Workshops that run lathes and milling machines in a fenced cell want the loading done without an operator. They need a floor-standing six-axis robot arm that takes blanks from a rack, loads the chuck and brings finished parts back. Machines may stand on any side of it. Coolant mist and fine swarf settle on everything.

The robot is sold ready to bolt down and run, with air and signals led to the gripper. With the drives off it must hold its pose and remember it. A trapped person must be freed by releasing one joint at a time, and one stuck contact must not let a joint drop. ISO 10218-1 applies.

The maker machines castings and builds up machinery. The shop can't grind gear teeth, and its lathe takes pieces up to 300 mm long.

| Target or limit | Value |
|---|---|
| Volume | 1,500 a year |
| Load on the tool flange | 20 kg, centred 100 mm ahead of it and 50 mm off its axis |
| Reach, floor axis to wrist centre | 1.65 m |
| Speed, each joint alone | body and arm 150°/s, wrist 320°/s |
| Turn on the floor | full 360°, with a hard limit |
| Hard limits, three main joints | stop full load at full speed |
| Return to a taught point | 0.1 mm at the flange, from any side |
| Mass, complete | 450 kg at most |
| Fixed foot, without plugs and loose hoses | 900 × 750 mm at most |
| Sealing of the arm | IP65 |
| Works cost without cabinet | €14,000 |
| Tool flange | ISO 9409-1-40-4-M6 |
| Gripper side | 100 mm pneumatic changer, six M6 on 78 mm; four double-acting functions, its lock included |
| Supplies | six 400 V drives in the cabinet, 24 V, air at 6 bar; M16 floor anchors |

---

**What 20 kg asks of each joint**

1. *Wrist.* The load's centre lies 85 + 100 = 185 mm from the tilt axis, so it asks 196 N × 0.185 m = 36 Nm. Its 50 mm offset puts 9.8 Nm on tool roll, which loads tilt by 20/16 of that, or 12 Nm. Tilt needs 48 Nm in all. Forearm roll needs at most 196 N × 0.192 m = 38 Nm.

2. *Elbow and shoulder.* At full stretch the load alone asks 331 Nm of the shoulder (196 N × 1.69 m). With the links' estimated weights the totals are about 1,120 Nm at the shoulder and 360 Nm at the elbow.

**Where the reach comes from**

3. *Links.* The shoulder stands 150 mm forward. A 700 mm lower arm follows, then a forearm of 795 mm, raised 115 mm. Reach is 150 + 700 + √(795² + 115²) = 1,653 mm.

4. *Lower arm on one side only.* A fork would share the load, but its second cheek must pass outside the shoulder motor, whose end is 302 mm from the mid-plane. The reducer's own bearings carry the arm from the right instead.

**Buy precision where the lever is long**

5. *Main joints.* Unground teeth need play. A gear train like forearm roll's has 0.1/60 + 0.08/38.4/8 = 0.0019 rad of lost motion. At the shoulder that would move the load 3.2 mm. So the three main joints get bought cycloidal reducers, and the cost aim keeps them to these three.

| Joint | Motor | Ratio | Rated / peak torque |
|---|---|---|---|
| Floor | 2.5 kW | 133.6 | 980 / 2,450 Nm |
| Shoulder | 2.5 kW | 145 | 1,225 / 3,060 Nm |
| Elbow | 1 kW | 141 | 410 / 1,030 Nm |
| Forearm roll | 400 W | 64 | 73 / 150 Nm |
| Tilt | 300 W | 67.9 | 58 / 90 Nm |
| Tool roll | 300 W | 54.3 | 28 / 56 Nm |

Tilt shows the working: 0.95 Nm × 67.9 × 0.9 = 58 Nm. Every motor has a resolver and a spring-closed brake.

6. *Floor joint.* Its reducer is hollow, and a tube with a 58 mm bore leads the harness through. The shoulder tilts its bearings with an estimated 1,460 Nm at rated torque and 3,290 Nm at peak. I count on 3,500 and 7,000 Nm, which the reducer's maker must confirm.

**A full turn that still ends**

7. *Swinging dog.* A 26 mm pin on the frame meets a stop dog at 170 mm radius. A fixed dog, 28 mm wide, would cost (26 + 28)/170 rad, or 18.2°. So it swings 23° to either side onto rubber, and the turn is ±180°.

**Motors in the wrist, cables in the forearm**

8. *Wrist drives.* Motors behind the elbow would need concentric shafts over 600 mm long, more than twice what the lathe takes, and these would fill the forearm. Two 1.2 kg motors in the wrist cost the elbow only about 14 Nm and leave the forearm hollow for cables.

9. *Wrist gears.* Each motor drives a 9:90 bevel pair and 14:42:95 spur gears. One last wheel tilts the body; the other turns the flange through 20:16 bevels. All bevels are straight, so a mill can cut the wheels; this serves the cost. Each idler sits on an eccentric pin and sleeve, which set both its meshes to the tightest tooth.

10. *Forearm journals.* They form a separate hollow shaft, 297 mm long, in bearings 195 mm apart.

**Iron for stiffness, aluminium out at the elbow**

11. *Materials.* Base, frame, lower arm, forearm and tilt body are ductile iron. The forearm is only 82 × 86 mm at its waist, and aluminium, 2.4 times less stiff, would need far thicker walls than its 5 mm. Elbow housing and wrist halves are bulky, so they are aluminium; iron would weigh 2.6 times as much there.

12. *Floor plate.* It is 670 mm square and 25 mm thick, 88 kg. Twice the thickness would bring the robot to an estimated 456 kg, over the limit. Peak shoulder torque over 600 mm between anchor rows pulls one row with 5.1 kN.

**Cables, air and release**

13. *Harness.* It runs mostly inside the castings and is gripped on both sides of each main joint. Between them, loops at shoulder and elbow run in 29 mm sleeves. The elbow loop leaves the lower arm by a window, where the wall grows from 10 to 16 mm.

14. *Gripper services.* Four valves stand on the elbow, so eight short tubes reach the changer through an outside conduit. From the frame on, the user's cables run outside too, where they can be changed.

15. *Pose and release.* A battery keeps the resolvers' turns counted. With the drives off, a brake opens only through an enable contact and that joint's own contact in series.

**Making**

- Sand cast and machined: base, frame, lower arm, forearm, tilt body, elbow housing and cover, wrist halves, connector box. Patterns suit 1,500 a year at less tooling cost than dies; the shapes need draft and core openings.
- Turned: hollow shaft, tool flange and adapter, pins, sleeves, bearing carriers, spring cover. Shaft, flange, stop pin and the idlers' pins and sleeves are ground on their seats.
- Gears: 16MnCr5, spur teeth hobbed, bevel teeth milled, then case hardened. Only the seats are ground.
- Laser cut: floor plate, stop dog, connector panel, damper plates. Valve plate and brackets are also bent.
- Milled from plate: forearm-roll gear cover.
- Rubber: dampers moulded onto steel plates; gaskets die cut.
- Bought: motors, reducers, bearings, seals, connectors, valves, changer, glands.

**Assembly and service**

1. Fit the dog to the base and the floor reducer to the frame, join them from below, and bolt the base to its plate.
2. Add the shoulder reducer, both large motors and the lower arm.
3. Build elbow, hollow shaft, forearm and roll gears on a bench, add the elbow drive, and lift the whole onto the arm.
4. Build each wrist half open, set its gears and close the halves.
5. Lay the harness, plug in the wrist's motors and screw the wrist to the forearm. Fit boards and covers, fill with oil and set each joint's zero at its marks.
6. Add valves, conduit and changer.

The connector panel comes out 150 mm with its plugs in. The three main joints' motors unscrew from outside. Shoulder and elbow lose their brakes with them, so the manual has the arm first brought out level, without its load, and hung from a crane by a sling round the forearm's waist. The sling bears at most about 1,120 Nm / 1.1 m = 1.0 kN. The roll motor lies under the elbow cover, and the wrist comes off to reach its two.

**Check against the brief**

| Target | Verdict |
|---|---|
| 20 kg load | To be tested. Rated torques exceed the static needs, but the shoulder's by only 9%, and link weights are estimates. The links must be weighed, and the shoulder's torque over a working cycle worked out, before release |
| Reach | Met, 1,653 mm |
| Speed | To be tested. Set at 150°/s for the floor joint, 175°/s for shoulder and elbow, and 360 to 500°/s for the wrist, which needs 3,800 to 4,500 rpm |
| 360° with a hard limit | Met, ±180° |
| Stops at full speed | Missed. Shoulder and elbow dampers can't take it. They need longer-stroke buffers, sized for their energy, at some cost in travel; the shoulder's must act before the floor plate does. The floor pin is enough by the sum only if its drive no longer pushes, and still to be tested. At 175°/s and full stretch, load and links would bring an estimated 800 J, and the joint's motor and gears, an estimated 45 kg m² as felt at the joint, ½ × 45 × 3.05² = 210 J. At the 150°/s set, that falls to 1,010 × (150/175)² = 740 J. A 24 mm pin would take only about 700 J; the 26 mm pin takes 700 × (26/24)³ = 890 J. While it bends by 25° on a lever of about 50 mm, a drive at its peak would add 2,450 × 0.44 × 50/170 = 320 J, which is too much. So either the power must be shown to be cut at the impact, or the pin must be thicker |
| 0.1 mm from any side | Missed. With the tool square to the forearm, the roll joint's lost motion alone is 0.0019 rad × 85 mm = 0.16 mm. From one side only: to be tested. No weight holds the floor joint to one side, and its reducer's usual 1 arcminute can add 0.0003 rad × 1.74 m = 0.5 mm at full stretch. So the controller ends every joint's move from the same side, at some cost in time |
| Mass | To be tested. Estimated at 368 kg |
| Foot | Met, 777 × 670 mm |
| IP65 | To be tested |
| Holding, memory, release, ISO 10218-1 | To be tested; ISO 10218-1 not met before the stops hold |
| Flange, changer, supplies | Met: standard flange, six M6 on 78 mm, four valves with eight tubes, 400 V motors, sockets for power and 24 V, a port for the 6 bar air, six holes for M16 anchors |
| Volume | Not shown. Served by sand casting, hobbing and laser cutting; the machining hours for 1,500 robots are still to be worked out |
| Cost | Not costed. Served by only three bought reducers, unground teeth, straight bevels and sand casting |

Trade-offs I accept:

- Beyond 146° forward the arm would meet the floor plate, so the shoulder's new stop gives up at least the last 9°.
- Tilt and tool roll at full speed together could ask 8,600 rpm of one motor, so the controller limits the sum to 4,500 rpm.
- The wrist conduit has less slack than the bare joints' ranges, so travel is limited while it is fitted.
One thing I don't accept: the lower arm's window corner sees an estimated 175 MPa at peak floor torque, still to be measured. Every start and stop reverses it, which leaves as-cast iron little or no fatigue margin, and a crack could drop the arm: the wall there must grow until a sum shows enough, at some cost in weight.

**Stops and window wall come before the first delivery**

The model that follows has neither the longer buffers at shoulder and elbow nor the thicker window wall. Both hold up its release, and so do the weighing of the links, the sum of the shoulder's torque over a cycle, the open question of the floor pin and the test of the one-sided approach.

design.py (build123d, millimetres) builds the pieces and their assembly, and ends with product, the parts list, where each made piece names the folder of its shop programs. Part 1 of 5:

FILE: design.py
"""Six-axis industrial robot, 20 kg at 1.65 m, on its base plate, with valve group, dress pack and tool changer."""
from collections import defaultdict, namedtuple
from functools import cache
from math import acos, atan2, copysign, cos, degrees, hypot, pi, radians, sin, tan

from build123d import *


X, Y, Z = Vector(1, 0, 0), Vector(0, 1, 0), Vector(0, 0, 1)


def polar(r, angle):
    return r * cos(radians(angle)), r * sin(radians(angle))


def across(way):
    """The two axes that lie in a face which looks along way."""
    return (Y, Z) if abs(way.X) > 0.9 else (X, Z) if abs(way.Y) > 0.9 else (X, Y)


def spots(centre, way, offsets):
    u, v = across(way)
    return [Vector(centre) + u * a + v * b for a, b in offsets]


def ring(d, count, first=0):
    return [polar(d / 2, first + 360 * k / count) for k in range(count)]


def grid(us, vs):
    return [(u, v) for u in us for v in vs]


def groups(rows):
    """Screws in three groups, between a reducer's three cranks: rows of (radius, angles)."""
    return [polar(r, 90 + 120 * k + a) for k in range(3) for r, angles in rows for a in angles]


# Machined features. at: points on the finished face; way: out of the metal.
# A pocket's size is a diameter or (width, height, corner radius); over is the stock that it clears above the face.
# A fit has a lead-in (width, depth). One that is too wide for the boring head is ground, in one holding with the seat that is in line with it.
LEAD_IN, BORED_TO = 0.5, 100
Pocket = namedtuple("Pocket", "name at way size depth over fit turn lead ground", defaults=(0, 4, False, 0, (LEAD_IN, LEAD_IN), False))
Facing = namedtuple("Facing", "name at way size over", defaults=(5,))
Groove = namedtuple("Groove", "name at way inside width depth")
Holes = namedtuple("Holes", "name at way d depth kind point fine", defaults=("drilled", 140, 0))  # fine: a pitch other than the coarse one
JIG_POINT, FLAT_POINT = 118, 180  # the point angle of the drills that are used in a jig, and of those that leave a flat floor

# Standard parts
PITCH = {3: 0.5, 4: 0.7, 5: 0.8, 6: 1.0, 8: 1.25, 10: 1.5, 12: 1.75, 16: 2.0}
TAP_DRILL = {3: 2.5, 4: 3.3, 5: 4.2, 6: 5.0, 8: 6.8, 10: 8.5, 12: 10.2, 16: 14.0}
CLEAR = {3: 3.4, 4: 4.5, 5: 5.5, 6: 6.6, 8: 9, 10: 11, 16: 18.5}
CAP_HEAD = {3: (5.5, 2.5), 4: (7, 3), 5: (8.5, 4), 6: (10, 5), 8: (13, 6), 10: (16, 8), 12: (18, 10), 16: (24, 14)}  # head, key
BEARINGS = {"6000": (10, 26, 8), "6816": (80, 100, 10), "6903": (17, 30, 7), "16008": (40, 68, 9), "7201": (12, 32, 10),
            "7011": (55, 90, 18), "7012": (60, 95, 18), "7905": (25, 42, 9), "32006": (30, 55, 17)}
DRAFT, STOCK = 1.5, 3
SLIP, WIDE_SLIP, PUSH, SEAT, PRESS = 0.04, 0.16, 0.005, 0.01, 0.03
HOUSED, GEAR_PRESS, ROLLER_SEAT = 0.01, 0.02, 0.02  # how tight an outer ring sits, a hardened gear on its ground seat, and the cone of a roller bearing
CENTRED = 0.02  # play of a motor's or a reducer's spigot; an input gear may stand 0.03 off its reducer's axis
CHILLED = 0.015  # how tight a shank sits that slips in from liquid nitrogen
SQUEEZED, GASKET_T = 0.8, 1.5  # a fitted seal keeps that share of its thickness
GASKET_GAP = round(SQUEEZED * GASKET_T, 2)
CORD, MOTOR_CORD, HUB_RING, TUBE_RING = 3, 2.5, 44, 82  # cords and bores of O-rings
RING_RAMP, RING_GROOVE = (0.9, 2.5), 3.4  # a lead-in of 20 degrees for a radial O-ring, and the width of a groove in a face
TAPER_PLUG, PLUG_SEAT = (10, 1, 8), 18  # thread, pitch and length to DIN 906, and the spot face under a plug with a collar
LEAN = tan(radians(DRAFT))
MARK_D, POINTER_D = 3, 6  # an axis is at zero where its mark faces a pointer or a second mark; this sets the turn counter

# Skeleton
PLATE_T = 25
SHOULDER_X, SHOULDER_Z, LOWER_ARM, ELBOW_RISE, FOREARM, FLANGE_X = 150, 445, 700, 115, 795, 85
POSE = {1: 0, 2: -45, 3: 57, 4: 0, 5: 78, 6: 0}
RANGE = {1: (-180, 180), 2: (-95, 155), 3: (-180, 75), 4: (-400, 400), 5: (-120, 120), 6: (-400, 400)}
SPEED = {1: 150, 2: 175, 3: 175, 4: 360, 5: 360, 6: 500}

# Servo motors
Motor = namedtuple("Motor", "name square length flange spigot circle screw bearing shaft reach levels kg rating")
LARGE = Motor("Large motor", 130, 240, 12, 110, 145, 8, (30, 62, 16), 24, 45, (139, 144, 192), 14, "2.5 kW, 10 Nm, 8 A")
MEDIUM = Motor("Medium motor", 100, 180, 10, 80, 115, 8, (25, 47, 12), 19, 40, (104, 108, 144), 6.5, "1 kW, 3.6 Nm, 3.5 A")
SMALL = Motor("Small motor", 60, 130, 8, 50, 70, 5, (15, 32, 9), 0, 11, (75, 78, 104), 1.8, "400 W, 1.27 Nm, 1.5 A")
SLIM = Motor("Wrist motor", 50, 112, 6, 30, 54, 4, (10, 22, 6), 0, 8, (70, 72, 79), 1.2, "300 W, 0.95 Nm, 1.3 A")
SLIM_BRAKE, SLIM_BRAKE_END, SLIM_RESOLVER, SLIM_WALL = 34, 94, 21, 1.2
SPIGOT_H, SHAFT_COLLAR, MOTOR_LAND = 3, 5, 10

# Cycloidal reducers: a hollow one between the RV-100C and RV-155C, as their makers size them for a robot's series, and the RV-125N and RV-42N classes.
# z = 0 is the seat of the flange, +z the output
Reducer = namedtuple("Reducer", "name flange_d flange_t body_d spigot_h output_d output_z bore case_screw case_holes screw holes ratio kg")
REDUCER_1 = Reducer("Reducer 1", 280, 25, 240, 10, 206, 68, 71, 10, ring(260, 14, 90), 12, groups([(71, (-22, 0, 22))]), 36.75, 25)
REDUCER_2 = Reducer("Reducer 2", 221, 22, 182, 30, 166, 45, 30, 10, ring(202, 16, 11.25), 10, groups([(72, (-16, 0, 16)), (54, (-11, 11))]), 145, 13.9)
REDUCER_3 = Reducer("Reducer 3", 159, 18, 134, 12, 120, 38, 24, 6, ring(147, 16, 11.25), 8, groups([(51, (-25.5, -8.5, 8.5, 25.5)), (36, (-13, 13))]), 141, 6.3)
PILOT = 3  # how deep an output sits in its link

# Gears: module, teeth, profile shift, how much a tooth is thinned, pressure angle
# The flanks stay as hardened, so each mesh has play for what the quench does: 0.1 out of round and 0.1% in size.
# The fixed centres of axis 4 have 0.08 and 0.1; the wrist's meshes have 0.06, and are set closer by eccentrics and shims.
Gear = namedtuple("Gear", "m z shift play angle", defaults=(0, 0.03, 20))
CENTRE_GEAR, PINION_1 = Gear(1.5, 120, play=0.05), Gear(1.5, 33, play=0.05)
PINION_4, FIRST_WHEEL, LAYSHAFT, WHEEL_4 = Gear(0.8, 12, 0.3, 0.04), Gear(0.8, 96, -0.3, 0.04), Gear(1.25, 12, 0.3, 0.05), Gear(1.25, 96, -0.3, 0.05)
WRIST_PINION, IDLER, WRIST_WHEEL = Gear(1, 14, 0.3), Gear(1, 42, -0.3), Gear(1, 95, 0.3)
BEVEL_PINION, BEVEL_WHEEL, DRIVE_BEVEL, FLANGE_BEVEL = Gear(0.8, 9, angle=30), Gear(0.8, 90, angle=30), Gear(3, 20), Gear(3, 16)
MOTOR_BEVEL_WIDTH, OUTPUT_BEVEL_WIDTH = 8, 11


def tip(gear):
    return round(gear.m * (gear.z + 2 + 2 * gear.shift), 2)


def centres(a, b):
    return a.m * (a.z + b.z) / 2


def in_mesh(driver, angle, gear, toward):
    """The angle at which a gear meshes with a driver that stands at that angle; toward: the direction from the driver to the gear."""
    return toward + 180 + (180 - (angle - toward) * driver.z) / gear.z


# Parallel keys to DIN 6885, Woodruff keys to DIN 6888: width, height, length, the shaft's diameter, where the key's middle lies
Key = namedtuple("Key", "w h length shaft z woodruff", defaults=(False,))
MOTOR_KEY = {LARGE: Key(8, 7, 28, 24, 25), MEDIUM: Key(6, 6, 25, 19, 22)}
WHEEL_4_KEY, LAYSHAFT_KEY = Key(8, 7, 16, 55, -4), Key(3, 3, 8, 10, -30.5)
DRIVE_BEVEL_KEY, FLANGE_BEVEL_KEY, BEVEL_WHEEL_KEY = Key(5, 6.5, 16, 22, 28, True), Key(5, 5, 12, 16, 31.5), Key(3, 3, 8, 10, 17.5)

# Base plate
PLATE_W, PLATE_X = 670, 35
ANCHORS = spots((PLATE_X, 0, 0), Z, grid((-300, 300), (-300, 300)) + grid((300,), (-100, 100)))
JACK_HOLES = spots((PLATE_X, 0, 0), Z, grid((-100, 100), (-300, 300)))

# Base; z = 0 is the mounting face
FEET = [(250, 0), (-150, 208), (-150, -208)]
FOOT_R, FOOT_T, SLEEVE_D, SLEEVE_DEPTH = 47, 30, 25, 5
BASE_TOP, BASE_REAR, NECK_HALF, NECK_TOP, BASE_CEILING = 175, -300, 146, 180, 150
BASE_OUTSIDE = [(0, -3), (208, -3), (205, 94, 14), (130, 148, 12), (128, 178), (0, 180)]
BASE_INSIDE = [(0, -10), (188, -10), (187, 70, 16), (150, 82, 20), (106, 122, 16), (104, 147, 8), (0, 147)]
STOP_SEAT_R, STOP_SEAT_Z, STOP_SEAT_ANGLES = 160, 104, (-85, -55, -25, 25, 55, 85)
STOP_PIN_R, STOP_PIN_D, STOP_PIN_SEAT, STOP_PIN_DEPTH = 170, 26, 235, 48
DOG, DOG_T, DOG_PIVOT, DOG_SWING, DOG_HALF, DOG_NECK = Vector(-STOP_PIN_R, 0, 108), 20, 20, 23, 14, 70
DOG_WELL, DOG_WALL, DOG_BUFFER, DOG_BUFFER_AT = 23, 14, ((36, 20, 2), 12), 44
EARTH, CABLE_HOLE_D, GROMMET_GRIP, BASE_GLAND = Vector(BASE_REAR, -84, 45), 62, 11, Vector(-235, 0, 54)
DRAIN_1, DRAIN_1_Y, DRAIN_RING = Vector(16, 128, 161), 58, 10
MARK_1, POINTER_1_R, POINTER_1_DEPTH = 135, 148, 9
NECK_HOLES = grid((-223,), (-118, 118))
BASE_CLIP = Vector(-255, 90, NECK_TOP - 2)

# Glands that clamp the harness on both sides of each joint
Gland = namedtuple("Gland", "name hole bore flange screws")
LARGE_GLAND = Gland("Large gland", CABLE_HOLE_D, 53, (114, 70, 20), grid((-48, 48), (0,)))
SMALL_GLAND, GLAND_T = Gland("Small gland", 30, 23, (70, 34, 10), grid((-26, 26), (0,))), 4
HARNESS_SLEEVE, BELL_DEPTH = 29, 34  # corrugated sleeve NW23, and how far behind its seat the lower arm's gland grips it
SLEEVE_GLAND = LARGE_GLAND._replace(name="Sleeve gland", bore=HARNESS_SLEEVE)
GLAND_SEAT = (LARGE_GLAND.flange[0] + 4, LARGE_GLAND.flange[1] + 4, 20)

# Connector box and what it holds
BOX_Z, BOX_DEPTH, BOX_FLANGE_T = 92, 76, 8
BOX_FLANGE, BOX_BODY, BOX_WINDOW, BOX_WALL = (300, 180, 14), (252, 160, 16), (204, 112, 8), 5
BOX_SCREWS = grid((-135, 135), (-65, 0, 65))
PANEL, PANEL_T, PANEL_SCREWS = (234, 142, 10), 4, grid((-95, 0, 95), (-63, 63))
Socket = namedtuple("Socket", "name at flange body screw screws")
POWER_SOCKET = Socket("Power socket", [(-76, 0)], (43, 93, 4), (35, 65, 3), 4, grid((-16, 16), (-41.5, 41.5)))  # bulkhead housing of size 10 B
ROUND_SOCKET = Socket("Round socket", [(-32, -33), (-32, 33)], (35, 35, 3), 24, 3, grid((-13, 13), (-13, 13)))
AIR_PORT = (-32, 0)
BUTTONS, GUARD, GUARD_T, GUARD_SCREWS = (46, 24), (102, 54, 3), 4, grid((-46.5, 46.5), (-14, 14)) + grid((0,), (-22.5, 22.5))
RELEASE_BUTTONS, ENABLE_BUTTON, BUTTON_HOLE, FINGER_HOLE = [(u, v) for v in (11, -11) for u in (33, 11, -11)], (-34, 0), 16, 17
Board = namedtuple("Board", "name at size holes rise")
BOARD_T, BOARD_CORNER = 1.6, 2
BRAKE_BOARD = Board("Brake board", BUTTONS, (88, 56), grid((-39, 39), (-24, 24)), 8)
MEASURING_BOARD = Board("Measurement board", (46, 0), (106, 106), grid((-48, 48), (-48, 48)), 40)
BATTERY, BATTERY_SCREWS, BATTERY_LUG = (46, -26), grid((-36, 36), (0,)), 8

# Frame, in the base's coordinates
FRAME_SEAT = BASE_TOP - PILOT + REDUCER_1.output_z
SKIRT_Z, FRAME_CEILING, FRAME_TOP = 200, 310, 335
MOTOR_1_X = -centres(CENTRE_GEAR, PINION_1)
TURNTABLE = [(0, SKIRT_Z), (151, SKIRT_Z, 4), (151, 305, 25), (114, 338, 10), (0, 338)]
GEAR_ROOM_1 = [(0, 190), (143, 190), (143, 237), (115, 237), (115, 270, 4), (138, 270, 8), (138, 294, 8), (122, 308, 6), (30, 308), (30, 350), (0, 350)]
SEAT_2, MOTOR_2_Y = -108, 62
BARREL_2 = [(0, -111), (111, -111), (112.5, -58, 4), (122, -56, 4), (123.5, 0), (122, 48, 14), (0, 50)]
FRAME_NECK = [(285, 30, 140, -62, 62), (330, 40, 172, -72, 62), (375, 42, 222, -60, 48), (430, 44, 258, -48, 40)]  # z, x, x, y, y
REAR_STOP, FRONT_STOP = Vector(-4, -100, 359), Vector(127, -110, 229)
FRONT_STOP_PAD = (34, 64, 5)  # the lower arm's damper meets it just past the end of axis 2, while the stop lug is still clear of the turntable
FRAME_PAD = Vector(-42, -160, 262)
CALIBRATION_Z, POINTER_2 = 137, Vector(0, -50, 128)  # from axis 2
FRAME_GLAND_Z, HARNESS_PAD = 343, Vector(24, 0, 462)

# Lower arm; the origin is on axis 2, z runs to axis 3
SEAT_3 = -100
HUB_2, HUB_3 = SEAT_2 - REDUCER_2.output_z + PILOT, SEAT_3 - REDUCER_3.output_z + PILOT
HUB_2_R, HUB_3_R, HUB_2_TOP, HUB_3_TOP, HEAD_SINK = 98, 69, -183, -169, 6
ARM_PARTING, ARM_WALL = -165, 10
ARM_ROWS = [(-78, 44, -156, -194), (-42, 78, -155, -206), (0, 93, -154, -218), (60, 94, -153, -229), (120, 92, -152, -233),
            (200, 89, -133, -234), (400, 80, -130, -234), (570, 71, -131, -230), (630, 69, -138, -220), (700, 65, -140, -200)]  # z, half width, inner and outer y
OVALS = [(66, (80, 48)), (LOWER_ARM - 44, (68, 36))]
ARM_GLAND, POINTER_3_R = Vector(0, -133, 275), 89
# The harness is clamped inside the arm, out of the elbow's sweep, and leaves lengthwise through a window in the inner face and the front corner,
# whose edges are fettled round
ARM_HOLDER, ARM_EARTH = Vector(0, -211, 390), Vector(34, -211, 390)
ARM_WINDOW = [(-28, 355, 20), (55, 355, 20), (55, 440, 30), (110, 470, 14), (110, 566, 14), (-52, 566, 45), (-52, 470, 30)]
WINDOW_WALL, WINDOW_ROWS = 16, ARM_ROWS[6:8]  # the wall swells inward where the window opens the box, which axis 1 twists
ARM_BOSSES, ARM_BOSS_Y = grid((-56, 56), (245, 445)), -248
BRACKET_BOSSES, BRACKET_BOSS_Y = grid((0,), (175, 470, 595)), -240
Damper = namedtuple("Damper", "name size t screw screws at")
DAMPER_2 = Damper("Axis 2 damper", (54, 38, 8), 20, 6, grid((-15, 15), (0,)), [((70, -110, 200), X), ((-47, -110, 162), -X)])
DAMPER_3 = Damper("Axis 3 damper", (22, 36, 5), 12, 4, grid((0,), (-10, 10)), [((61, -148, 595), X), ((-61, -148, 595), -X)])
DAMPER_PLATE_T = 4

# Elbow housing and forearm; the origin is on axis 4 above axis 3, x runs to the wrist
ELBOW_REAR, NOSE_END, ELBOW_SIDE, ELBOW_TOP = -135, 298, 88, 142
ELBOW_ROWS = [(-138, 85, -87, 130, 20), (-40, 85, -87, 130, 20), (50, 85, -90, 128, 24), (130, 82, -92, 104, 42),
              (200, 74, -84, 76, 62), (250, 65, -68, 65, 60), (285, 58, -59, 58, 55)]  # x, half width, z, z, corner
ELBOW_ROOM, ELBOW_ROOM_Z = (152, 198, 22), 21.5
AXIS_3 = Vector(0, 0, -ELBOW_RISE)
STOP_LUG, STOP_LUG_Y = [(104, 30), (138, 23), (146, 37), (130, 51), (102, 44)], -152  # radius and angle about axis 3
COVER_SCREWS, COVER_DEPTH, COVER_SEAT = grid((-74, 74), (-76, 119)), 88, 14
LUG_HOLLOW, LUG_HOLLOW_AT = (22, 32, 6), (123, 37)
SIDE_PAD, SIDE_PAD_AT = (50, 16, 7.5), Vector(4, -87, -8)
SIDE_BOSSES, TOP_BOSSES = grid((-66,), (2, 82)), grid((-98, -15), (0,))
HARNESS_HOLE, ELBOW_CLIP = Vector(-114, -30, -90), Vector(-114, 42, -90)
# Axis 4 gearbox
GEAR_SEAT, GEAR_COVER_T, GEAR_FLOOR, FRONT_BEARING, SHAFT_FLANGE = -35, 14, 5, 200, 250
LAYSHAFT_Z, MOTOR_4_Y = centres(WHEEL_4, LAYSHAFT), centres(PINION_4, FIRST_WHEEL)
GEAR_COVER = (146, 192, 22)
GEAR_COVER_SCREWS, GEAR_COVER_PINS = grid((-56, 56), (-58,)) + grid((-50, 50), (103,)) + [(-57, 48)], [(57, -44), (-57, 80)]
GEAR_COVER_PIN_ZONE, GEAR_COVER_PIN_FIT = 0.025, 6.02  # the position tolerance of the dowels' holes, and the oversize reamer that lets the cover slide on
NECK_SCREWS = ring(86, 8, 22.5)
WRIST_JOINT, FOREARM_WALL = 630, 5
FOREARM_ROWS = [(305, 45, 46, 43), (350, 43, 45, 39), (400, 41, 44, 32), (520, 41, 43, 30), (545, 46, 43, 28),
                (580, 59, 47, 20), (612, 69, 54, 14), (633, 70, 54, 14)]  # x, half width, half height, corner

# Wrist; the origin is the wrist centre, and the left half is described
WRIST_REAR, WRIST_HALF, CHEEK_IN, CHEEK_OUT, CHEEK_R, BOSS_R, BOSS_OUT = WRIST_JOINT - FOREARM, 70, 30, 62, 58, 35, 82
WRIST_SCREWS, WRIST_PIN, WRIST_GRIP = [(57, 42), (57, -42), (7, 46)], (30, -46), 12
WRIST_PAD = Vector(-142, 73, 18)
# Inside the wrist
BEVEL_AT, TO_IDLER, TO_PINION = Vector(-93.5, 0, 0), centres(WRIST_WHEEL, IDLER), centres(IDLER, WRIST_PINION)
IDLER_ANGLE = 180 + degrees(acos((TO_IDLER ** 2 + BEVEL_AT.X ** 2 - TO_PINION ** 2) / (-2 * TO_IDLER * BEVEL_AT.X)))  # angles are about Y
IDLER_AT = (X * TO_IDLER).rotate(Axis.Y, IDLER_ANGLE)
PINION_ANGLE = degrees(atan2(IDLER_AT.Z, BEVEL_AT.X - IDLER_AT.X))
# The idler's pin and its sleeve are both eccentric, so that each of its two meshes is set to run just free at its tightest tooth
ECCENTRIC = 0.2
PIN_AT = IDLER_AT + (X + Z) * ECCENTRIC
WRIST_MOTOR = Vector(-139, 25.5, 0)
HALF_SCREWS, HALF_PINS, HALF_GRIP = grid((-136,), (-42, 42)) + grid((-113,), (-44, 44)), grid((-155,), (-36, 36)), 32
HALF_PIN_ZONE = 0.02  # the position tolerance of the dowels' holes
WRIST_FLOOR, WRIST_TEETH, SHIM_T, IDLER_ROOM, SPRING_GAP = 54, (37, 53), 1, 47, 0.6
IDLER_HEAD, IDLER_SEAT, IDLER_SHANK, IDLER_DEPTH = 15, 12, 11, 5.5
CARRIER_D, CARRIER_FACE, CARRIER_SEAT, CARRIER_GRIP = 75, 24.5, 34.5, 4
CARRIER_SCREWS, CARRIER_PIN = [polar(30, a) for a in (55, 145, 215, 260)], polar(30, 100)
FORK_SCREW = Vector(-57.5, 40, -24.5)  # it holds the front of the halves' joint shut against the tilt bearings' preload
TILT_BEARING, CUP_BACK, CIRCLIP_Y, CAP_T = 55, 72, 73, 6
# The right tilt bearing stands on a circlip. A disc spring under a cover presses the left one home with 2.4 kN, which 40 K change by 3%;
# load, tilting moment and output bevels together push back with 2 kN at their peaks.
TILT_SPRING, SPRING_RING, SPRING_FITTED = (50, 25.4, 1.5, 3.1), 3, 2  # the spring's diameters, thickness and free height
SPRING_COVER_Y, SPRING_BOSS_R, SPRING_COVER_SCREWS = CUP_BACK + SPRING_RING + SPRING_FITTED, 39, ring(65, 6, 30)
TILT_R, TILT_SIDE, TILT_INSIDE, TILT_BACK, TILT_NOSE, TILT_LAND = 48, 36.5, 27.5, -40, 69, 85
TILT_SPIGOT, TILT_WHEEL_SCREWS, TILT_WHEEL_PIN, TILT_WHEEL_GRIP, THRUST_BEARING = 36, ring(46, 6, 30), (-23, 0), 8.5, 32
REAR_BEARING_X, FRONT_BEARING_X = 38, 53
TILT_COVER, TILT_COVER_T, TILT_COVER_SCREWS = (54, 50, 6), 2, grid((-21, 21), (-18, 18))
# Tool flange to ISO 9409-1-40-4-M6
FLANGE_D, FLANGE_BORE, FLANGE_SCREWS, FLANGE_PIN = 50, 25, ring(40, 4, 45), (0, 20)
CHANGER_D, ADAPTER_T, CHANGER_T, CHANGER_FLAT, CHANGER_SCREWS, CHANGER_TURN = 100, 14, 30, 47, ring(78, 6, 30), 120

# Turned pieces: steps of (diameter, from, to), outside and inside
Round = namedtuple("Round", "outside inside", defaults=((),))
GUIDE_SLEEVE = Round([(SLEEVE_D - SLIP, 0, 14)], [(17, 0, 14)])
CABLE_TUBE = Round([(90 - WIDE_SLIP, 164, 169.6), (TUBE_RING, 169.6, 172), (65, 172, 338)], [(58, 164, 338)])
# The stop pin bears the drive's peak torque; in a crash it bends by up to 25 degrees, which takes up 890 J, and is then replaced
STOP_PIN = Round([(STOP_PIN_D, BASE_TOP + 2 - STOP_PIN_SEAT, 0), (STOP_PIN_D + PRESS, 0, STOP_PIN_DEPTH)])
DOG_BUSH = Round([(28, -3, 0), (DOG_PIVOT + PRESS, 0, DOG_WALL - 1), (DOG_PIVOT - SLIP, DOG_WALL - 1, 50)], [(13, -3, 50)])
PINION_1_BLANK = Round([(40, SHAFT_COLLAR, 28), (tip(PINION_1), 28, 46)], [(LARGE.shaft, SHAFT_COLLAR, 46)])
HOLLOW_SHAFT = Round([(50, -44, -24), (55, -24, -13), (55 + SEAT, -13, 25), (59, 25, FRONT_BEARING), (60 + SEAT, FRONT_BEARING, 218), (70, 218, 238),
                      (102, 238, SHAFT_FLANGE), (60 - SLIP, SHAFT_FLANGE, 253)], [(38, -44, 253)])
WHEEL_4_BLANK = Round([(tip(WHEEL_4), -13, 3), (66, 3, GEAR_FLOOR)], [(55 - PRESS, -13, GEAR_FLOOR)])  # shrunk on, it holds 330 Nm without its key
LAYSHAFT_BLANK = Round([(10 + SEAT, -43, GEAR_SEAT), (10 + GEAR_PRESS, GEAR_SEAT, -26), (12.4, -26, -13.5), (tip(LAYSHAFT), -13.5, 3.5),
                        (12.4, 3.5, GEAR_FLOOR), (10 + SEAT, GEAR_FLOOR, 13)])
FIRST_WHEEL_BLANK = Round([(15, GEAR_SEAT, -34), (tip(FIRST_WHEEL), -34, -26)], [(10, GEAR_SEAT, -26)])
PINION_4_BLANK = Round([(7 + CHILLED, -3, SMALL.reach), (8, SMALL.reach, 14.5), (tip(PINION_4), 14.5, 24)])
PINION_SHAFT_BLANK = Round([(10 + SEAT, 12.5, CARRIER_SEAT), (12, CARRIER_SEAT, WRIST_TEETH[0]), (tip(WRIST_PINION), *WRIST_TEETH),
                            (12, WRIST_TEETH[1], WRIST_FLOOR), (10 + SEAT, WRIST_FLOOR, 61.5)])
IDLER_BLANK = Round([(tip(IDLER), *WRIST_TEETH)], [(30 - HOUSED, WRIST_TEETH[0], 45), (27.5, 45, 46), (30 - HOUSED, 46, WRIST_TEETH[1])])
IDLER_PIN = Round([(IDLER_HEAD - PUSH, 30, 36), (IDLER_SEAT - PUSH, 36, 53.5), (IDLER_SHANK - PUSH, 53.5, WRIST_FLOOR + IDLER_DEPTH)])
IDLER_SLEEVE = Round([(28, 36, 37.5), (20, 37.5, 38), (17 + SEAT, 38, WRIST_TEETH[1])], [(IDLER_SEAT, 36, WRIST_TEETH[1])])
CARRIER = Round([(CARRIER_D - SLIP, CARRIER_FACE, CARRIER_SEAT)], [(22, CARRIER_FACE, CARRIER_SEAT - 8), (26 - HOUSED, CARRIER_SEAT - 8, CARRIER_SEAT)])
TRUNNION = [(tip(WRIST_WHEEL), *WRIST_TEETH), (35.5, WRIST_TEETH[1], TILT_BEARING), (30 + ROLLER_SEAT, TILT_BEARING, CUP_BACK)]
TILT_WHEEL_BLANK = Round([(TILT_SPIGOT - SEAT, THRUST_BEARING, TILT_SIDE), (76, TILT_SIDE, WRIST_TEETH[0]), *TRUNNION],
                         [(32 - HOUSED, THRUST_BEARING, THRUST_BEARING + 10 + SHIM_T)])
# The free wheel's shaft runs through the tilt body, in a bearing at each side of it, and so is its left trunnion
FREE_WHEEL_BLANK = Round([(12 - PUSH, -THRUST_BEARING - 9.5, -THRUST_BEARING), (17, -THRUST_BEARING, -26), (20, -26, 19.5), (22 + PRESS, 19.5, TILT_SIDE),
                          (46, TILT_SIDE, WRIST_TEETH[0]), *TRUNNION])
SPRING_COVER = Round([(55 - 2 * SLIP, SPRING_COVER_Y - 1.5, SPRING_COVER_Y), (2 * SPRING_BOSS_R - 2, SPRING_COVER_Y, BOSS_OUT)],
                     [(TILT_SPRING[0] + 0.6, SPRING_COVER_Y - 1.5, SPRING_COVER_Y)])
TOOL_FLANGE = Round([(16 + PRESS, 24, REAR_BEARING_X + SHIM_T), (25 + SEAT, REAR_BEARING_X + SHIM_T, 62), (30, 62, 70), (FLANGE_D - SLIP, 70, FLANGE_X)],
                    [(FLANGE_BORE, 79, FLANGE_X)])
ADAPTER = Round([(FLANGE_BORE - SLIP, -4, 0), (CHANGER_D, 0, ADAPTER_T)], [(60, ADAPTER_T - 2, ADAPTER_T)])

# Valve plate and dress pack
SHEET_T, BEND_R = 4, 5
VALVE_PLATE_X, VALVE_PLATE_LEFT = (-116, 172), 160
VALVE_PLATE_SKIRT = [(-116, -12, 8), (-40, -12, 20), (172, 88, 8)]
Unit = namedtuple("Unit", "name at screws")
VALVE_ISLAND = Unit("Valve island", (118, 62), grid((-45, 45), (0,)))
REGULATOR = Unit("Regulator", (36, 42), grid((0,), (-12, 12)))
DISTRIBUTOR = Unit("Distribution box", (5, 140), grid((-50, 50), (0,)))
TERMINALS = Unit("Terminal block", (-78, 80), grid((0,), (-22, 22)))
PRESSURE_SWITCH, SWITCH_OUT = Unit("Pressure switch", (-88, -62), grid((-9, 9), (0,))), 44
VALVE_PITCH, VALVES, VALVE_PORT_Z = 19, 4, 62
Holder = namedtuple("Holder", "name d rise screw length")
CLIP, CONDUIT_HOLDER, ELBOW_HOLDER = Holder("Conduit clip", 22, 22, 8, 16), Holder("Conduit holder", 29, 27, 6, 14), (135, 100)
TIES = {"Small cable tie": 9, "Cable tie": 19, "Large cable tie": 25}  # the bundle that each is drawn round
TIE_W, TIE_T = 7.6, 1.8
Bracket = namedtuple("Bracket", "width foot high foot_holes hole window window_z lip lip_holes", defaults=(0, ()))
CABLE_BRACKET = Bracket(64, 38, 50, [(26, 0)], CLEAR[8], (44, 20, 5), 31)
CABLE_GUIDE = Bracket(58, 62, 58, [(38, 0)], CLEAR[8], CABLE_BRACKET.window, CABLE_BRACKET.window_z, 29, grid((20,), (-9, 9)))
TOOL_BRACKET = Bracket(30, 46, 84, [(23, 0), (38, 0)], CLEAR[5], CLEAR[6], 70)


# ---------------------------------------------------------------- sketches and features

def facing(at, way):
    u = across(way)[0]
    return Plane(origin=at, x_dir=u - way * u.dot(way), z_dir=way)


def rounded(corners):
    """A closed outline in XY through corners (x, y) or (x, y, radius)."""
    points, arcs = [Vector(*c[:2]) for c in corners], []
    for k, (corner, p) in enumerate(zip(corners, points)):
        if len(corner) < 3:
            arcs.append([p])
            continue
        a, b = (points[k - 1] - p).normalized(), (points[(k + 1) % len(points)] - p).normalized()
        half, r = acos(a.dot(b)) / 2, corner[2]
        arcs.append([p + a * (r / tan(half)), p + (a + b).normalized() * (r / sin(half) - r), p + b * (r / tan(half))])
    edges = []
    for arc, following in zip(arcs, arcs[1:] + arcs[:1]):
        if len(arc) == 3:
            edges.append(Edge.make_three_point_arc(*arc))
        edges.append(Edge.make_line(arc[-1], following[0]))
    return Wire(edges)


def oblong(w, h, r, u=0, v=0):
    return [(u + a * w / 2, v + b * h / 2, r) for a, b in ((-1, -1), (1, -1), (1, 1), (-1, 1))]


def figure(size, grow=0):
    """An outline from a diameter, from an ellipse's (width, height), from (width, height, corner radius) or from a list of corners."""
    if isinstance(size, list):
        return rounded(size).offset_2d(grow) if grow else rounded(size)
    if isinstance(size, tuple) and len(size) == 2:
        return Wire([Edge.make_ellipse(size[0] / 2 + grow, size[1] / 2 + grow)])
    if isinstance(size, tuple):
        return rounded(oblong(size[0] + 2 * grow, size[1] + 2 * grow, size[2] + grow))
    return Wire.make_circle(size / 2 + grow)


def sheet_of(at, way):
    """The sketch plane at a point, with the axes of across()."""
    u, v = across(way)
    return Plane(origin=at, x_dir=u, z_dir=u.cross(v))


def prism(size, at, way, length):
    return Solid.extrude(sheet_of(at, way) * Face(figure(size)), way * length)


def boss(size, at, way, length, edge=0, back=0, draft=DRAFT):
    """A drafted extrusion with a rounded end; with back, it also runs that far the other way."""
    levels = [-back] * bool(back) + [0, length]
    solid = Solid.make_loft([sheet_of(Vector(at) + way * h, way) * figure(size, -0.01 - abs(h) * tan(radians(draft))) for h in levels], ruled=True)
    if edge:
        rims = solid.edges().group_by(Axis((0, 0, 0), way))
        solid = solid.fillet(edge, rims[-1] + (rims[0] if back else []))
    return solid


def spun(profile, at=(0, 0, 0), way=Z):
    """A revolve of corners (radius, height) about the line through at."""
    plane = facing(at, way)
    return Solid.revolve(plane * (Plane.XZ * Face(rounded(profile))), 360, Axis(at, way))


def flow(rows, section, count):
    """A smooth loft through rows of sizes; sections stand at even steps, on curves that never overshoot the rows."""
    rates = [[(v - u) / (b[0] - a[0]) for u, v in zip(a, b)] for a, b in zip(rows, rows[1:])]
    slopes = [rates[0], *([2 * p * q / (p + q) if p * q > 0 else 0 for p, q in zip(a, b)] for a, b in zip(rates, rates[1:])), rates[-1]]
    wires = []
    for i in range(count):
        s = rows[0][0] + (rows[-1][0] - rows[0][0]) * i / (count - 1)
        k = max(j for j in range(len(rows) - 1) if rows[j][0] <= s)
        h = rows[k + 1][0] - rows[k][0]
        t = (s - rows[k][0]) / h
        wires.append(section(*[(1 + 2 * t) * (1 - t) ** 2 * a + t * (1 - t) ** 2 * h * p + t * t * (3 - 2 * t) * b + t * t * (t - 1) * h * q
                               for a, b, p, q in zip(rows[k], rows[k + 1], slopes[k], slopes[k + 1])]))
    return Solid.make_loft(wires)


def contour(steps, inside=False):
    """Corners (radius, z) along turned steps, with a lead-in chamfer on each standing edge."""
    sign, points = -1 if inside else 1, []
    for k, (d, z0, z1) in enumerate(steps):
        rises = [sign * (d - steps[j][0]) / 2 if 0 <= j < len(steps) else 9 for j in (k - 1, k + 1)]
        first, last = (min(LEAD_IN, 0.4 * rise, 0.3 * (z1 - z0)) if d and rise > 0.2 else 0 for rise in rises)
        points += [(d / 2 - sign * first, z0)] * bool(first) + [(d / 2, z0 + first), (d / 2, z1 - last)] + [(d / 2 - sign * last, z1)] * bool(last)
    return points


def whole_bore(piece):
    """The inside steps from end to end, with a diameter of 0 where the piece is solid."""
    low, high, inside = piece.outside[0][1], piece.outside[-1][2], list(piece.inside)
    if not inside:
        return [(0, low, high)]
    return [(0, low, inside[0][1])] * (inside[0][1] > low) + inside + [(0, inside[-1][2], high)] * (inside[-1][2] < high)


def turned(outside, inside=()):
    return spun(contour(outside) + contour(whole_bore(Round(outside, inside)), True)[::-1])


def drill_depth(holes):
    """How deep the drill's full diameter goes."""
    return holes.depth + {"tapped": 2.5 * (holes.fine or PITCH.get(holes.d, 0)), "reamed": 0 if holes.point == JIG_POINT else 1, "drilled": 0}[holes.kind]


def drill_size(holes):
    return {"tapped": holes.d - holes.fine if holes.fine else TAP_DRILL.get(holes.d), "reamed": round(holes.d, 1) - (0.2 if holes.d <= 13 else 0.5), "drilled": holes.d}[holes.kind]


def cutters(cut):
    """The solids that a machined feature takes away."""
    if isinstance(cut, Holes):
        r, deep = drill_size(cut) / 2, drill_depth(cut)
        profile = list(dict.fromkeys([(0, 1), (cut.d / 2, 1), (cut.d / 2, -cut.depth), (r, -cut.depth), (r, -deep), (0, -deep - r / tan(radians(cut.point / 2)))]))
        return [spun(profile, p, cut.way) for p in cut.at]
    if isinstance(cut, Facing):
        return [prism(cut.size, p, cut.way, cut.over) for p in cut.at]
    if isinstance(cut, Groove):
        r = cut.inside / 2
        return [spun([(r, 1), (r + cut.width, 1), (r + cut.width, -cut.depth), (r, -cut.depth)], p, cut.way) for p in cut.at]
    if cut.fit:
        r, (wide, deep) = cut.size / 2, cut.lead
        return [spun([(0, cut.over), (r + wide, cut.over), (r + wide, 0), (r, -deep), (r, -cut.depth), (0, -cut.depth)], p, cut.way) for p in cut.at]
    return [prism(cut.size, Vector(p) - cut.way * cut.depth, cut.way, cut.depth + cut.over).rotate(Axis(p, cut.way), cut.turn) for p in cut.at]


def machined(blank, cuts):
    with BuildPart() as piece:
        add(blank)
        if cuts:
            add([solid for cut in cuts for solid in cutters(cut)], mode=Mode.SUBTRACT)
    return piece.part


def zero_mark(at, way):
    return Holes("zero mark", [at], way, MARK_D, 0.5, point=JIG_POINT)


def taper_ports(points, way):
    """The thread ends 3 mm under the plug, in the wall."""
    d, pitch, length = TAPER_PLUG
    return Holes("taper plugs", points, way, d, length + 3, "tapped", JIG_POINT, pitch)


def oil_ports(points, way, wall):
    """For plugs with a collar and a bonded seal."""
    return [Pocket("plug seat", points, way, PLUG_SEAT, 0, 8), Holes("oil plug", points, way, 10, wall, "tapped")]


def motor_holes(motor):
    return ring(motor.circle, 4, 45)


def motor_ring(motor):
    """The bore of a motor's O-ring, and how far ahead of the flange it is seated: round a large motor's spigot, and under a small one's."""
    return (motor.spigot + 2 * MOTOR_CORD, 0) if motor.shaft else (motor.spigot - 2 * MOTOR_CORD, SPIGOT_H)


def motor_seat(motor, at, way, thread, through=0):
    """through: the length of a seat that is in line with a reducer's."""
    squeezed = SQUEEZED * MOTOR_CORD
    groove = [Groove("O-ring groove", [at], way, motor_ring(motor)[0], RING_GROOVE, squeezed)] * bool(motor.shaft)
    ground = through > 0 or motor.spigot > BORED_TO
    return [Pocket("motor spigot", [at], way, motor.spigot, through + 1 if through else SPIGOT_H + squeezed, 1, True, ground=ground), *groove,
            Holes("motor screws", spots(at, way, motor_holes(motor)), way, motor.screw, thread, "tapped")]


def reducer_seat(reducer, at, way, thread):
    return [Pocket("reducer spigot", [at], way, reducer.body_d, reducer.spigot_h + 1, 1, True, lead=RING_RAMP, ground=True),
            Holes("reducer screws", spots(at, way, reducer.case_holes), way, reducer.case_screw, thread, "tapped")]


def key_depth(key):
    return key.h - 2.4 if key.woodruff else key.h / 2 + 0.5


def key_seat(key):
    if key.woodruff:
        return Pocket("Woodruff seat", [((key.shaft + key.length) / 2 - key_depth(key), key.w / 2, key.z)], Y, key.length, key.w, 0)
    return Pocket("keyseat", [(key.shaft / 2, 0, key.z)], X, (key.w, key.length, key.w / 2 - 0.1), key_depth(key), 1)


def keyway_top(key):
    return key.shaft / 2 + key.h - key_depth(key) + 0.2


def keyway(key):
    return Solid.make_box(keyway_top(key), key.w, 2 * key.length + 20, Plane((0, -key.w / 2, key.z - key.length - 10)))


def flank(gear, addendum=1):
    """Radius and half angle of an involute tooth, from root to tip."""
    m, z, shift, play, angle = gear
    pitch, low, high = (m * (z / 2 + h) for h in (0, shift - 1.25, shift + addendum))
    base = pitch * cos(radians(angle))
    involute = lambda r: tan(acos(base / max(r, base))) - acos(base / max(r, base))
    half = (m * (pi / 2 + 2 * shift * tan(radians(angle))) - play) / (2 * pitch) + involute(pitch)
    first = max(low, base)
    radii = [low] * (first > low) + [first, (first + high) / 2, high]
    return [(r, half - involute(r)) for r in radii]


def flank_edges(points):
    return [Edge.make_line(*points[:2])] * (len(points) > 3) + [Edge.make_three_point_arc(*points[-3:])]


def spur_outline(gear):
    """A spur gear's section, with a tooth on +X."""
    side, step, edges = flank(gear), 360 / gear.z, []
    for k in range(gear.z):
        rise = [polar(r, k * step - degrees(a)) for r, a in side]
        fall = [polar(r, k * step + degrees(a)) for r, a in side]
        following = polar(side[0][0], (k + 1) * step - degrees(side[0][1]))
        edges += [*flank_edges(rise), *flank_edges(fall), Edge.make_line(rise[-1], fall[-1]), Edge.make_line(fall[0], following)]
    return Face(Wire(edges))


def on_back_cone(bevel, height):
    """Radius and z at the heel, that far above the pitch cone. The apex is the origin, and the body lies toward +Z."""
    m, cone = bevel.gear.m, atan2(bevel.gear.z, bevel.mate.z)
    return m * bevel.gear.z / 2 + height * cos(cone), m * bevel.mate.z / 2 - height * sin(cone)


def toe_scale(bevel):
    return 1 - bevel.width / hypot(*on_back_cone(bevel, 0))


def crown(bevel):
    """Corners of a bevel gear's blank: the recess, the tips at toe and heel, and the rim."""
    (m, z, *_), toe = bevel.gear, toe_scale(bevel)
    root, tips = on_back_cone(bevel, -1.35 * m), on_back_cone(bevel, m)
    rim = on_back_cone(bevel, (bevel.rim - m * z) / 2 / cos(atan2(z, bevel.mate.z)))
    return [(toe * root[0], toe * root[1]), (toe * tips[0], toe * tips[1]), tips, rim]


def bevel_back(bevel):
    """Corners of the blank from its rim to the end of its hub."""
    d, end = bevel.hub
    return [(bevel.rim / 2, bevel.back), (d / 2, bevel.back), (d / 2, end - LEAD_IN), (d / 2 - LEAD_IN, end)]


def gap_flank(bevel):
    """Points from root to tip on one flank of a gap on +X, in the plane that touches the back cone."""
    gear, (r, z) = bevel.gear, on_back_cone(bevel, 0)
    spur, pitch = gear._replace(z=gear.z * hypot(r, z) / z), Vector(r, 0, z)
    points = []
    for radius, half in flank(spur, addendum=1.05):
        r, z = on_back_cone(bevel, radius - spur.m * spur.z / 2)
        points.append(Vector(*polar(r, (180 - degrees(half) * spur.z) / gear.z), z))
    return [p * (pitch.dot(pitch) / p.dot(pitch)) for p in points]


def bevel_gap(bevel):
    left = gap_flank(bevel)
    right, (r, z) = [Vector(p.X, -p.Y, p.Z) for p in left], on_back_cone(bevel, 2 * bevel.gear.m)
    ends = [(left[0], right[0]), (left[-1], Vector(r, 0, z)), (right[-1], Vector(r, 0, z))]
    return Solid.make_loft([Wire([*flank_edges([p * s for p in left]), *flank_edges([p * s for p in right]), *(Edge.make_line(a * s, b * s) for a, b in ends)])
                            for s in (toe_scale(bevel) - 0.04, 1.1)], ruled=True)


# ---------------------------------------------------------------- base

PLATE_CUTS = [
    Pocket("sleeve seats", spots((0, 0, 0), Z, FEET[1:]), Z, SLEEVE_D, SLEEVE_DEPTH, 1, True),
    Holes("robot screws", spots((0, 0, 0), Z, FEET), Z, 16, PLATE_T + 4, "tapped"),
]
PLATE_JACKS = Holes("levelling holes", JACK_HOLES, Z, 12, PLATE_T + 4, "tapped")
PLATE_ANCHORS = Holes("anchor holes", ANCHORS, Z, CLEAR[16], PLATE_T + 1)


def make_base_plate():
    return machined(prism((PLATE_W, PLATE_W, 20), (PLATE_X, 0, 0), -Z, PLATE_T), [*PLATE_CUTS, PLATE_JACKS, PLATE_ANCHORS])


@cache
def base_skin():
    with BuildPart() as skin:
        add(spun(BASE_OUTSIDE).rotate(Axis.Z, 180))
        add(boss((270, 2 * NECK_HALF, 20), (-205, 0, -STOCK), Z, NECK_TOP + STOCK, 12))
        fillet(skin.edges(Select.NEW), 5)
        split(bisect_by=Plane.YZ.offset(BASE_REAR - STOCK))
        for x, y in FEET:
            reach = hypot(x, y)
            foot = [(150, -85, 5), (reach + FOOT_R, -36, 36), (reach + FOOT_R, 36, 36), (150, 85, 5)]
            add(boss(foot, (0, 0, -STOCK), Z, FOOT_T + 5, 3).rotate(Axis.Z, degrees(atan2(y, x))))
            fillet(skin.edges(Select.NEW), 8)
    return skin.part


def both_sides(corners):
    return corners + [(-u, *rest) for u, *rest in corners[::-1]]


def swung(along, aside, angle=DOG_SWING):
    """y and z, from its pivot, of a point on the stop dog when that leans by an angle."""
    return polar(hypot(along, aside), 90 - angle - degrees(atan2(aside, along)))


def dog_well():
    """The dog leans on a buffer in either wall, and five degrees further on the wall itself."""
    (length, _, _), t = DOG_BUFFER
    low, high = (DOG_BUFFER_AT + side * (length / 2 + 1) for side in (-1, 1))
    wall = [(21, -21, 12), (21, 6), swung(low, DOG_HALF + 4), swung(low, DOG_HALF + t), swung(high, DOG_HALF + t), swung(high, DOG_HALF + 6),
            swung(DOG_NECK, DOG_HALF, DOG_SWING + 5), swung(DOG_NECK + 32, 28, DOG_SWING + 5)]
    return prism(both_sides(wall), DOG - X * DOG_WELL / 2, X, DOG_WELL)


@cache
def base_room():
    with BuildPart() as room:
        add(spun(BASE_INSIDE).rotate(Axis.Z, 180))
        add(prism((2 * NECK_HALF - 38, 142, 16), (BASE_REAR - 20, 0, 87), X, 185))
        add(prism((130, 120, 16), (-150, 0, 80), X, 90))
        add(prism((24, 60, 11), EARTH + Vector(-25, 0, -18), X, 45), mode=Mode.SUBTRACT)  # lug of the earth screw
        add(prism((130, 90, 20), BASE_GLAND + Vector(-STOCK, 0, -7), X, 12 + STOCK), mode=Mode.SUBTRACT)  # wall of the gland
        add(prism(LARGE_GLAND.hole, BASE_GLAND - X * 10, X, 30))
        housing = both_sides([(34, -30, 16), (64, 40, 20), (64, 55)])
        add(prism(housing, DOG - X * (DOG_WELL / 2 + DOG_WALL), X, DOG_WELL + 2 * DOG_WALL), mode=Mode.SUBTRACT)
        add(dog_well())
    return room.part

BASE_CUTS = [
    Facing("mounting face", [(0, 0, 0)], -Z, (640, 540, 1)),
    Pocket("sleeve seats", spots((0, 0, 0), Z, FEET[1:]), -Z, SLEEVE_D, 10, 1, True),
    Pocket("screw seat", [(0, 0, BASE_CEILING)], -Z, 166),
    Pocket("clip seat", [BASE_CLIP], Z, 56),
    Pocket("reducer face and way of the stop pin", [(0, 0, BASE_TOP)], Z, 2 * STOP_PIN_R + STOP_PIN_D + 8, 0, 9),
    Pocket("reducer pilot", [(0, 0, BASE_TOP)], Z, REDUCER_1.output_d, PILOT, 1, True),
    Pocket("tube seat", [(0, 0, BASE_TOP - PILOT)], Z, 90, 8, 1, True),
    Pocket("grommet seat", [(0, 0, BASE_CEILING + GROMMET_GRIP)], Z, CABLE_HOLE_D + 6),
    Pocket("cable way", [(0, 0, BASE_CEILING + GROMMET_GRIP)], Z, CABLE_HOLE_D, GROMMET_GRIP + 2, 1),
    Holes("reducer screws", spots((0, 0, BASE_TOP - PILOT), Z, [(u, -v) for u, v in REDUCER_1.holes]), Z, 13.5, 24),
    *[Pocket("seat for an extra stop", [(*polar(STOP_SEAT_R + 18, a), STOP_SEAT_Z)], Z, (76, 50, 10), 0, 45, False, a) for a in STOP_SEAT_ANGLES],
    Holes("extra stop screws", [(*polar(STOP_SEAT_R, a), STOP_SEAT_Z) for a in STOP_SEAT_ANGLES], Z, 12, 15, "tapped"),
    Pocket("drain ring seat", [(DRAIN_1.X, DRAIN_1_Y, BASE_TOP - PILOT)], Z, DRAIN_RING + 2 * MOTOR_CORD, SQUEEZED * MOTOR_CORD, 1),
    Holes("drain way", [(DRAIN_1.X, DRAIN_1_Y, BASE_TOP - PILOT)], Z, TAP_DRILL[10], 13),
    Holes("equipment holes", spots((0, 0, NECK_TOP), Z, NECK_HOLES), Z, 8, 14, "tapped"),
    Holes("clip screw", [BASE_CLIP], Z, 8, 14, "tapped"),
    Facing("box face", [(BASE_REAR, 0, BOX_Z)], -X, (310, 200, 1)),
    Holes("earth screw", [EARTH], -X, 6, 12, "tapped"),
    Pocket("gland seat", [BASE_GLAND], -X, GLAND_SEAT),
    Holes("box screws", spots((BASE_REAR, 0, BOX_Z), X, BOX_SCREWS), -X, 6, 13, "tapped"),
]
BASE_CLAMP_HOLES = Holes("clamping holes", spots((0, 0, NECK_TOP), Z, ring(192, 6, 30)), Z, 6.6, 36)  # the mill holds the base by them, and the reducer covers them
WASHER_SEATS = Pocket("washer seats", spots((0, 0, FOOT_T), Z, FEET), Z, 36)
FOOT_HOLES = Holes("foot holes", spots((0, 0, FOOT_T + 2), Z, FEET), Z, CLEAR[16], FOOT_T + 6)
DOG_PIVOT_AT, POINTER_1 = DOG - X * (DOG_WELL / 2 + DOG_WALL), Vector(*polar(POINTER_1_R, MARK_1), BASE_TOP)
BASE_JIG_HOLES = [
    Holes("dog pivot", [DOG_PIVOT_AT], -X, DOG_PIVOT, DOG_WELL + 2 * DOG_WALL + 1.5, "reamed", JIG_POINT),
    Holes("gland screws", spots(BASE_GLAND, X, LARGE_GLAND.screws), -X, 6, 14, "tapped"),
    Holes("pointer", [POINTER_1], Z, POINTER_D, POINTER_1_DEPTH, "reamed", JIG_POINT),
    Holes("oil way", [DRAIN_1], Y, TAP_DRILL[10], DRAIN_1.Y - DRAIN_1_Y + 6), taper_ports([DRAIN_1], Y),
]


def make_base():
    return machined(base_skin() - base_room(), [*BASE_CUTS, BASE_CLAMP_HOLES, WASHER_SEATS, FOOT_HOLES, *BASE_JIG_HOLES])


def make_turned(piece):
    with BuildPart() as part:
        add(turned(*piece))
    return part.part


def make_plate(size, t, *openings):
    """A flat piece; each opening is (size, places)."""
    with BuildPart() as plate:
        extrude(Face(figure(size)), t, dir=Z)
        for opening, places in openings:
            add([prism(opening, (*p, 0), Z, t) for p in places], mode=Mode.SUBTRACT)
    return plate.part


DOG_HEAD = [(DOG_HALF, DOG_NECK, 8), (DOG_HALF + 10 * tan(radians(DOG_SWING)), DOG_NECK + 10, 2), (DOG_HALF, DOG_NECK + 24, 2)]
DOG_OUTLINE = [(along, aside, r) for aside, along, r in both_sides([(18, -18, 16), (18, 10, 20), (DOG_HALF, 22, 20), *DOG_HEAD])]


def make_stop_dog():
    """It stands in a well of the base and leans aside, so that axis 1 has its full turn; the struck flank of its head is then upright.
    So is the upper flank opposite, which the pin overlaps by 12 mm when it comes round, and by 7 if the dog lies on the wall."""
    return make_plate(DOG_OUTLINE, DOG_T, (DOG_PIVOT, [(0, 0)]))


@cache
def box_skin():
    """The connector box lies on z = 0 and opens toward -z."""
    with BuildPart() as skin:
        add(boss(BOX_FLANGE, (0, 0, -STOCK), Z, BOX_FLANGE_T + STOCK + 1, 2))
        add(boss(BOX_BODY, (0, 0, 0), Z, BOX_DEPTH + STOCK, 5))
        fillet(skin.edges(Select.NEW), 3)
    return skin.part


@cache
def box_room():
    with BuildPart() as room:
        w, h, r = BOX_BODY
        add(boss((w - 2 * BOX_WALL, h - 2 * BOX_WALL, r - BOX_WALL), (0, 0, -4), Z, BOX_DEPTH - 5, 4))
        add(prism(BOX_WINDOW, (0, 0, BOX_DEPTH - 15), Z, 20))
    return room.part


BOX_CUTS = [
    Facing("gasket face", [(0, 0, 0)], -Z, (310, 190, 1)),
    Holes("flange holes", spots((0, 0, 0), Z, BOX_SCREWS), -Z, CLEAR[6], BOX_FLANGE_T + 2),
    Facing("panel face", [(0, 0, BOX_DEPTH)], Z, (260, 170, 1)),
    Pocket("head seats", spots((0, 0, BOX_FLANGE_T), Z, BOX_SCREWS), Z, 16),
    Holes("panel screws", spots((0, 0, BOX_DEPTH), Z, PANEL_SCREWS), Z, 5, 11, "tapped"),
]


def make_connector_box():
    return machined(box_skin() - box_room(), BOX_CUTS)


BOX_GASKET = ((2 * NECK_HALF - 2, 174, 12), GASKET_T, ((244, 146, 14), [(0, 0)]), (CLEAR[6], BOX_SCREWS))
PANEL_GASKET = (PANEL, GASKET_T, (BOX_WINDOW, [(0, 0)]), (CLEAR[5], PANEL_SCREWS))
# Each brake button lies in a hole of its own in the guard, and is pressed through a membrane
MEMBRANE = (GUARD, GASKET_T, (CLEAR[3], GUARD_SCREWS))
GUARD_PLATE = (GUARD, GUARD_T, (CLEAR[3], GUARD_SCREWS), (FINGER_HOLE, [*RELEASE_BUTTONS, ENABLE_BUTTON]))


def shifted(offsets, *places):
    return [(u + a, v + b) for a, b in places for u, v in offsets]


# The panel lies on z = 0 with its inner side up
PANEL_OPENINGS = [(POWER_SOCKET.body, POWER_SOCKET.at), (ROUND_SOCKET.body, ROUND_SOCKET.at), (14.2, [AIR_PORT]),
                  (BUTTON_HOLE, shifted([*RELEASE_BUTTONS, ENABLE_BUTTON], BUTTONS))]
PANEL_CUTS = [
    *[Holes("socket screws", spots((0, 0, PANEL_T), Z, shifted(s.screws, *s.at)), Z, s.screw, PANEL_T + 2, "tapped") for s in (POWER_SOCKET, ROUND_SOCKET)],
    Holes("guard screws", spots((*BUTTONS, PANEL_T), Z, GUARD_SCREWS), Z, 3, PANEL_T + 2, "tapped"),
    Holes("battery screws", spots((*BATTERY, PANEL_T), Z, BATTERY_SCREWS), Z, CLEAR[3], PANEL_T + 1),
    Holes("standoffs", spots((0, 0, PANEL_T), Z, [p for b in (BRAKE_BOARD, MEASURING_BOARD) for p in shifted(b.holes, b.at)]), Z, 4.2, PANEL_T + 1),
    Holes("rim holes", spots((0, 0, PANEL_T), Z, PANEL_SCREWS), Z, CLEAR[5], PANEL_T + 1),
]


def make_connector_panel():
    return machined(make_plate(PANEL, PANEL_T, *PANEL_OPENINGS), PANEL_CUTS)


def make_board(board):
    return make_plate((*board.size, BOARD_CORNER), BOARD_T, (3.2, board.holes))


# ---------------------------------------------------------------- frame

SHOULDER = Vector(SHOULDER_X, 0, SHOULDER_Z)


def neck_section(z, x0, x1, y0, y1, r=24):
    return Plane.XY.offset(z) * rounded([(x1, 0), (x1 - 2 * LEAN * y1, y1, r), (x0 + 2 * LEAN * y1, y1, r),
                                         (x0, 0), (x0 - 2 * LEAN * y0, y0, r), (x1 + 2 * LEAN * y0, y0, r)])
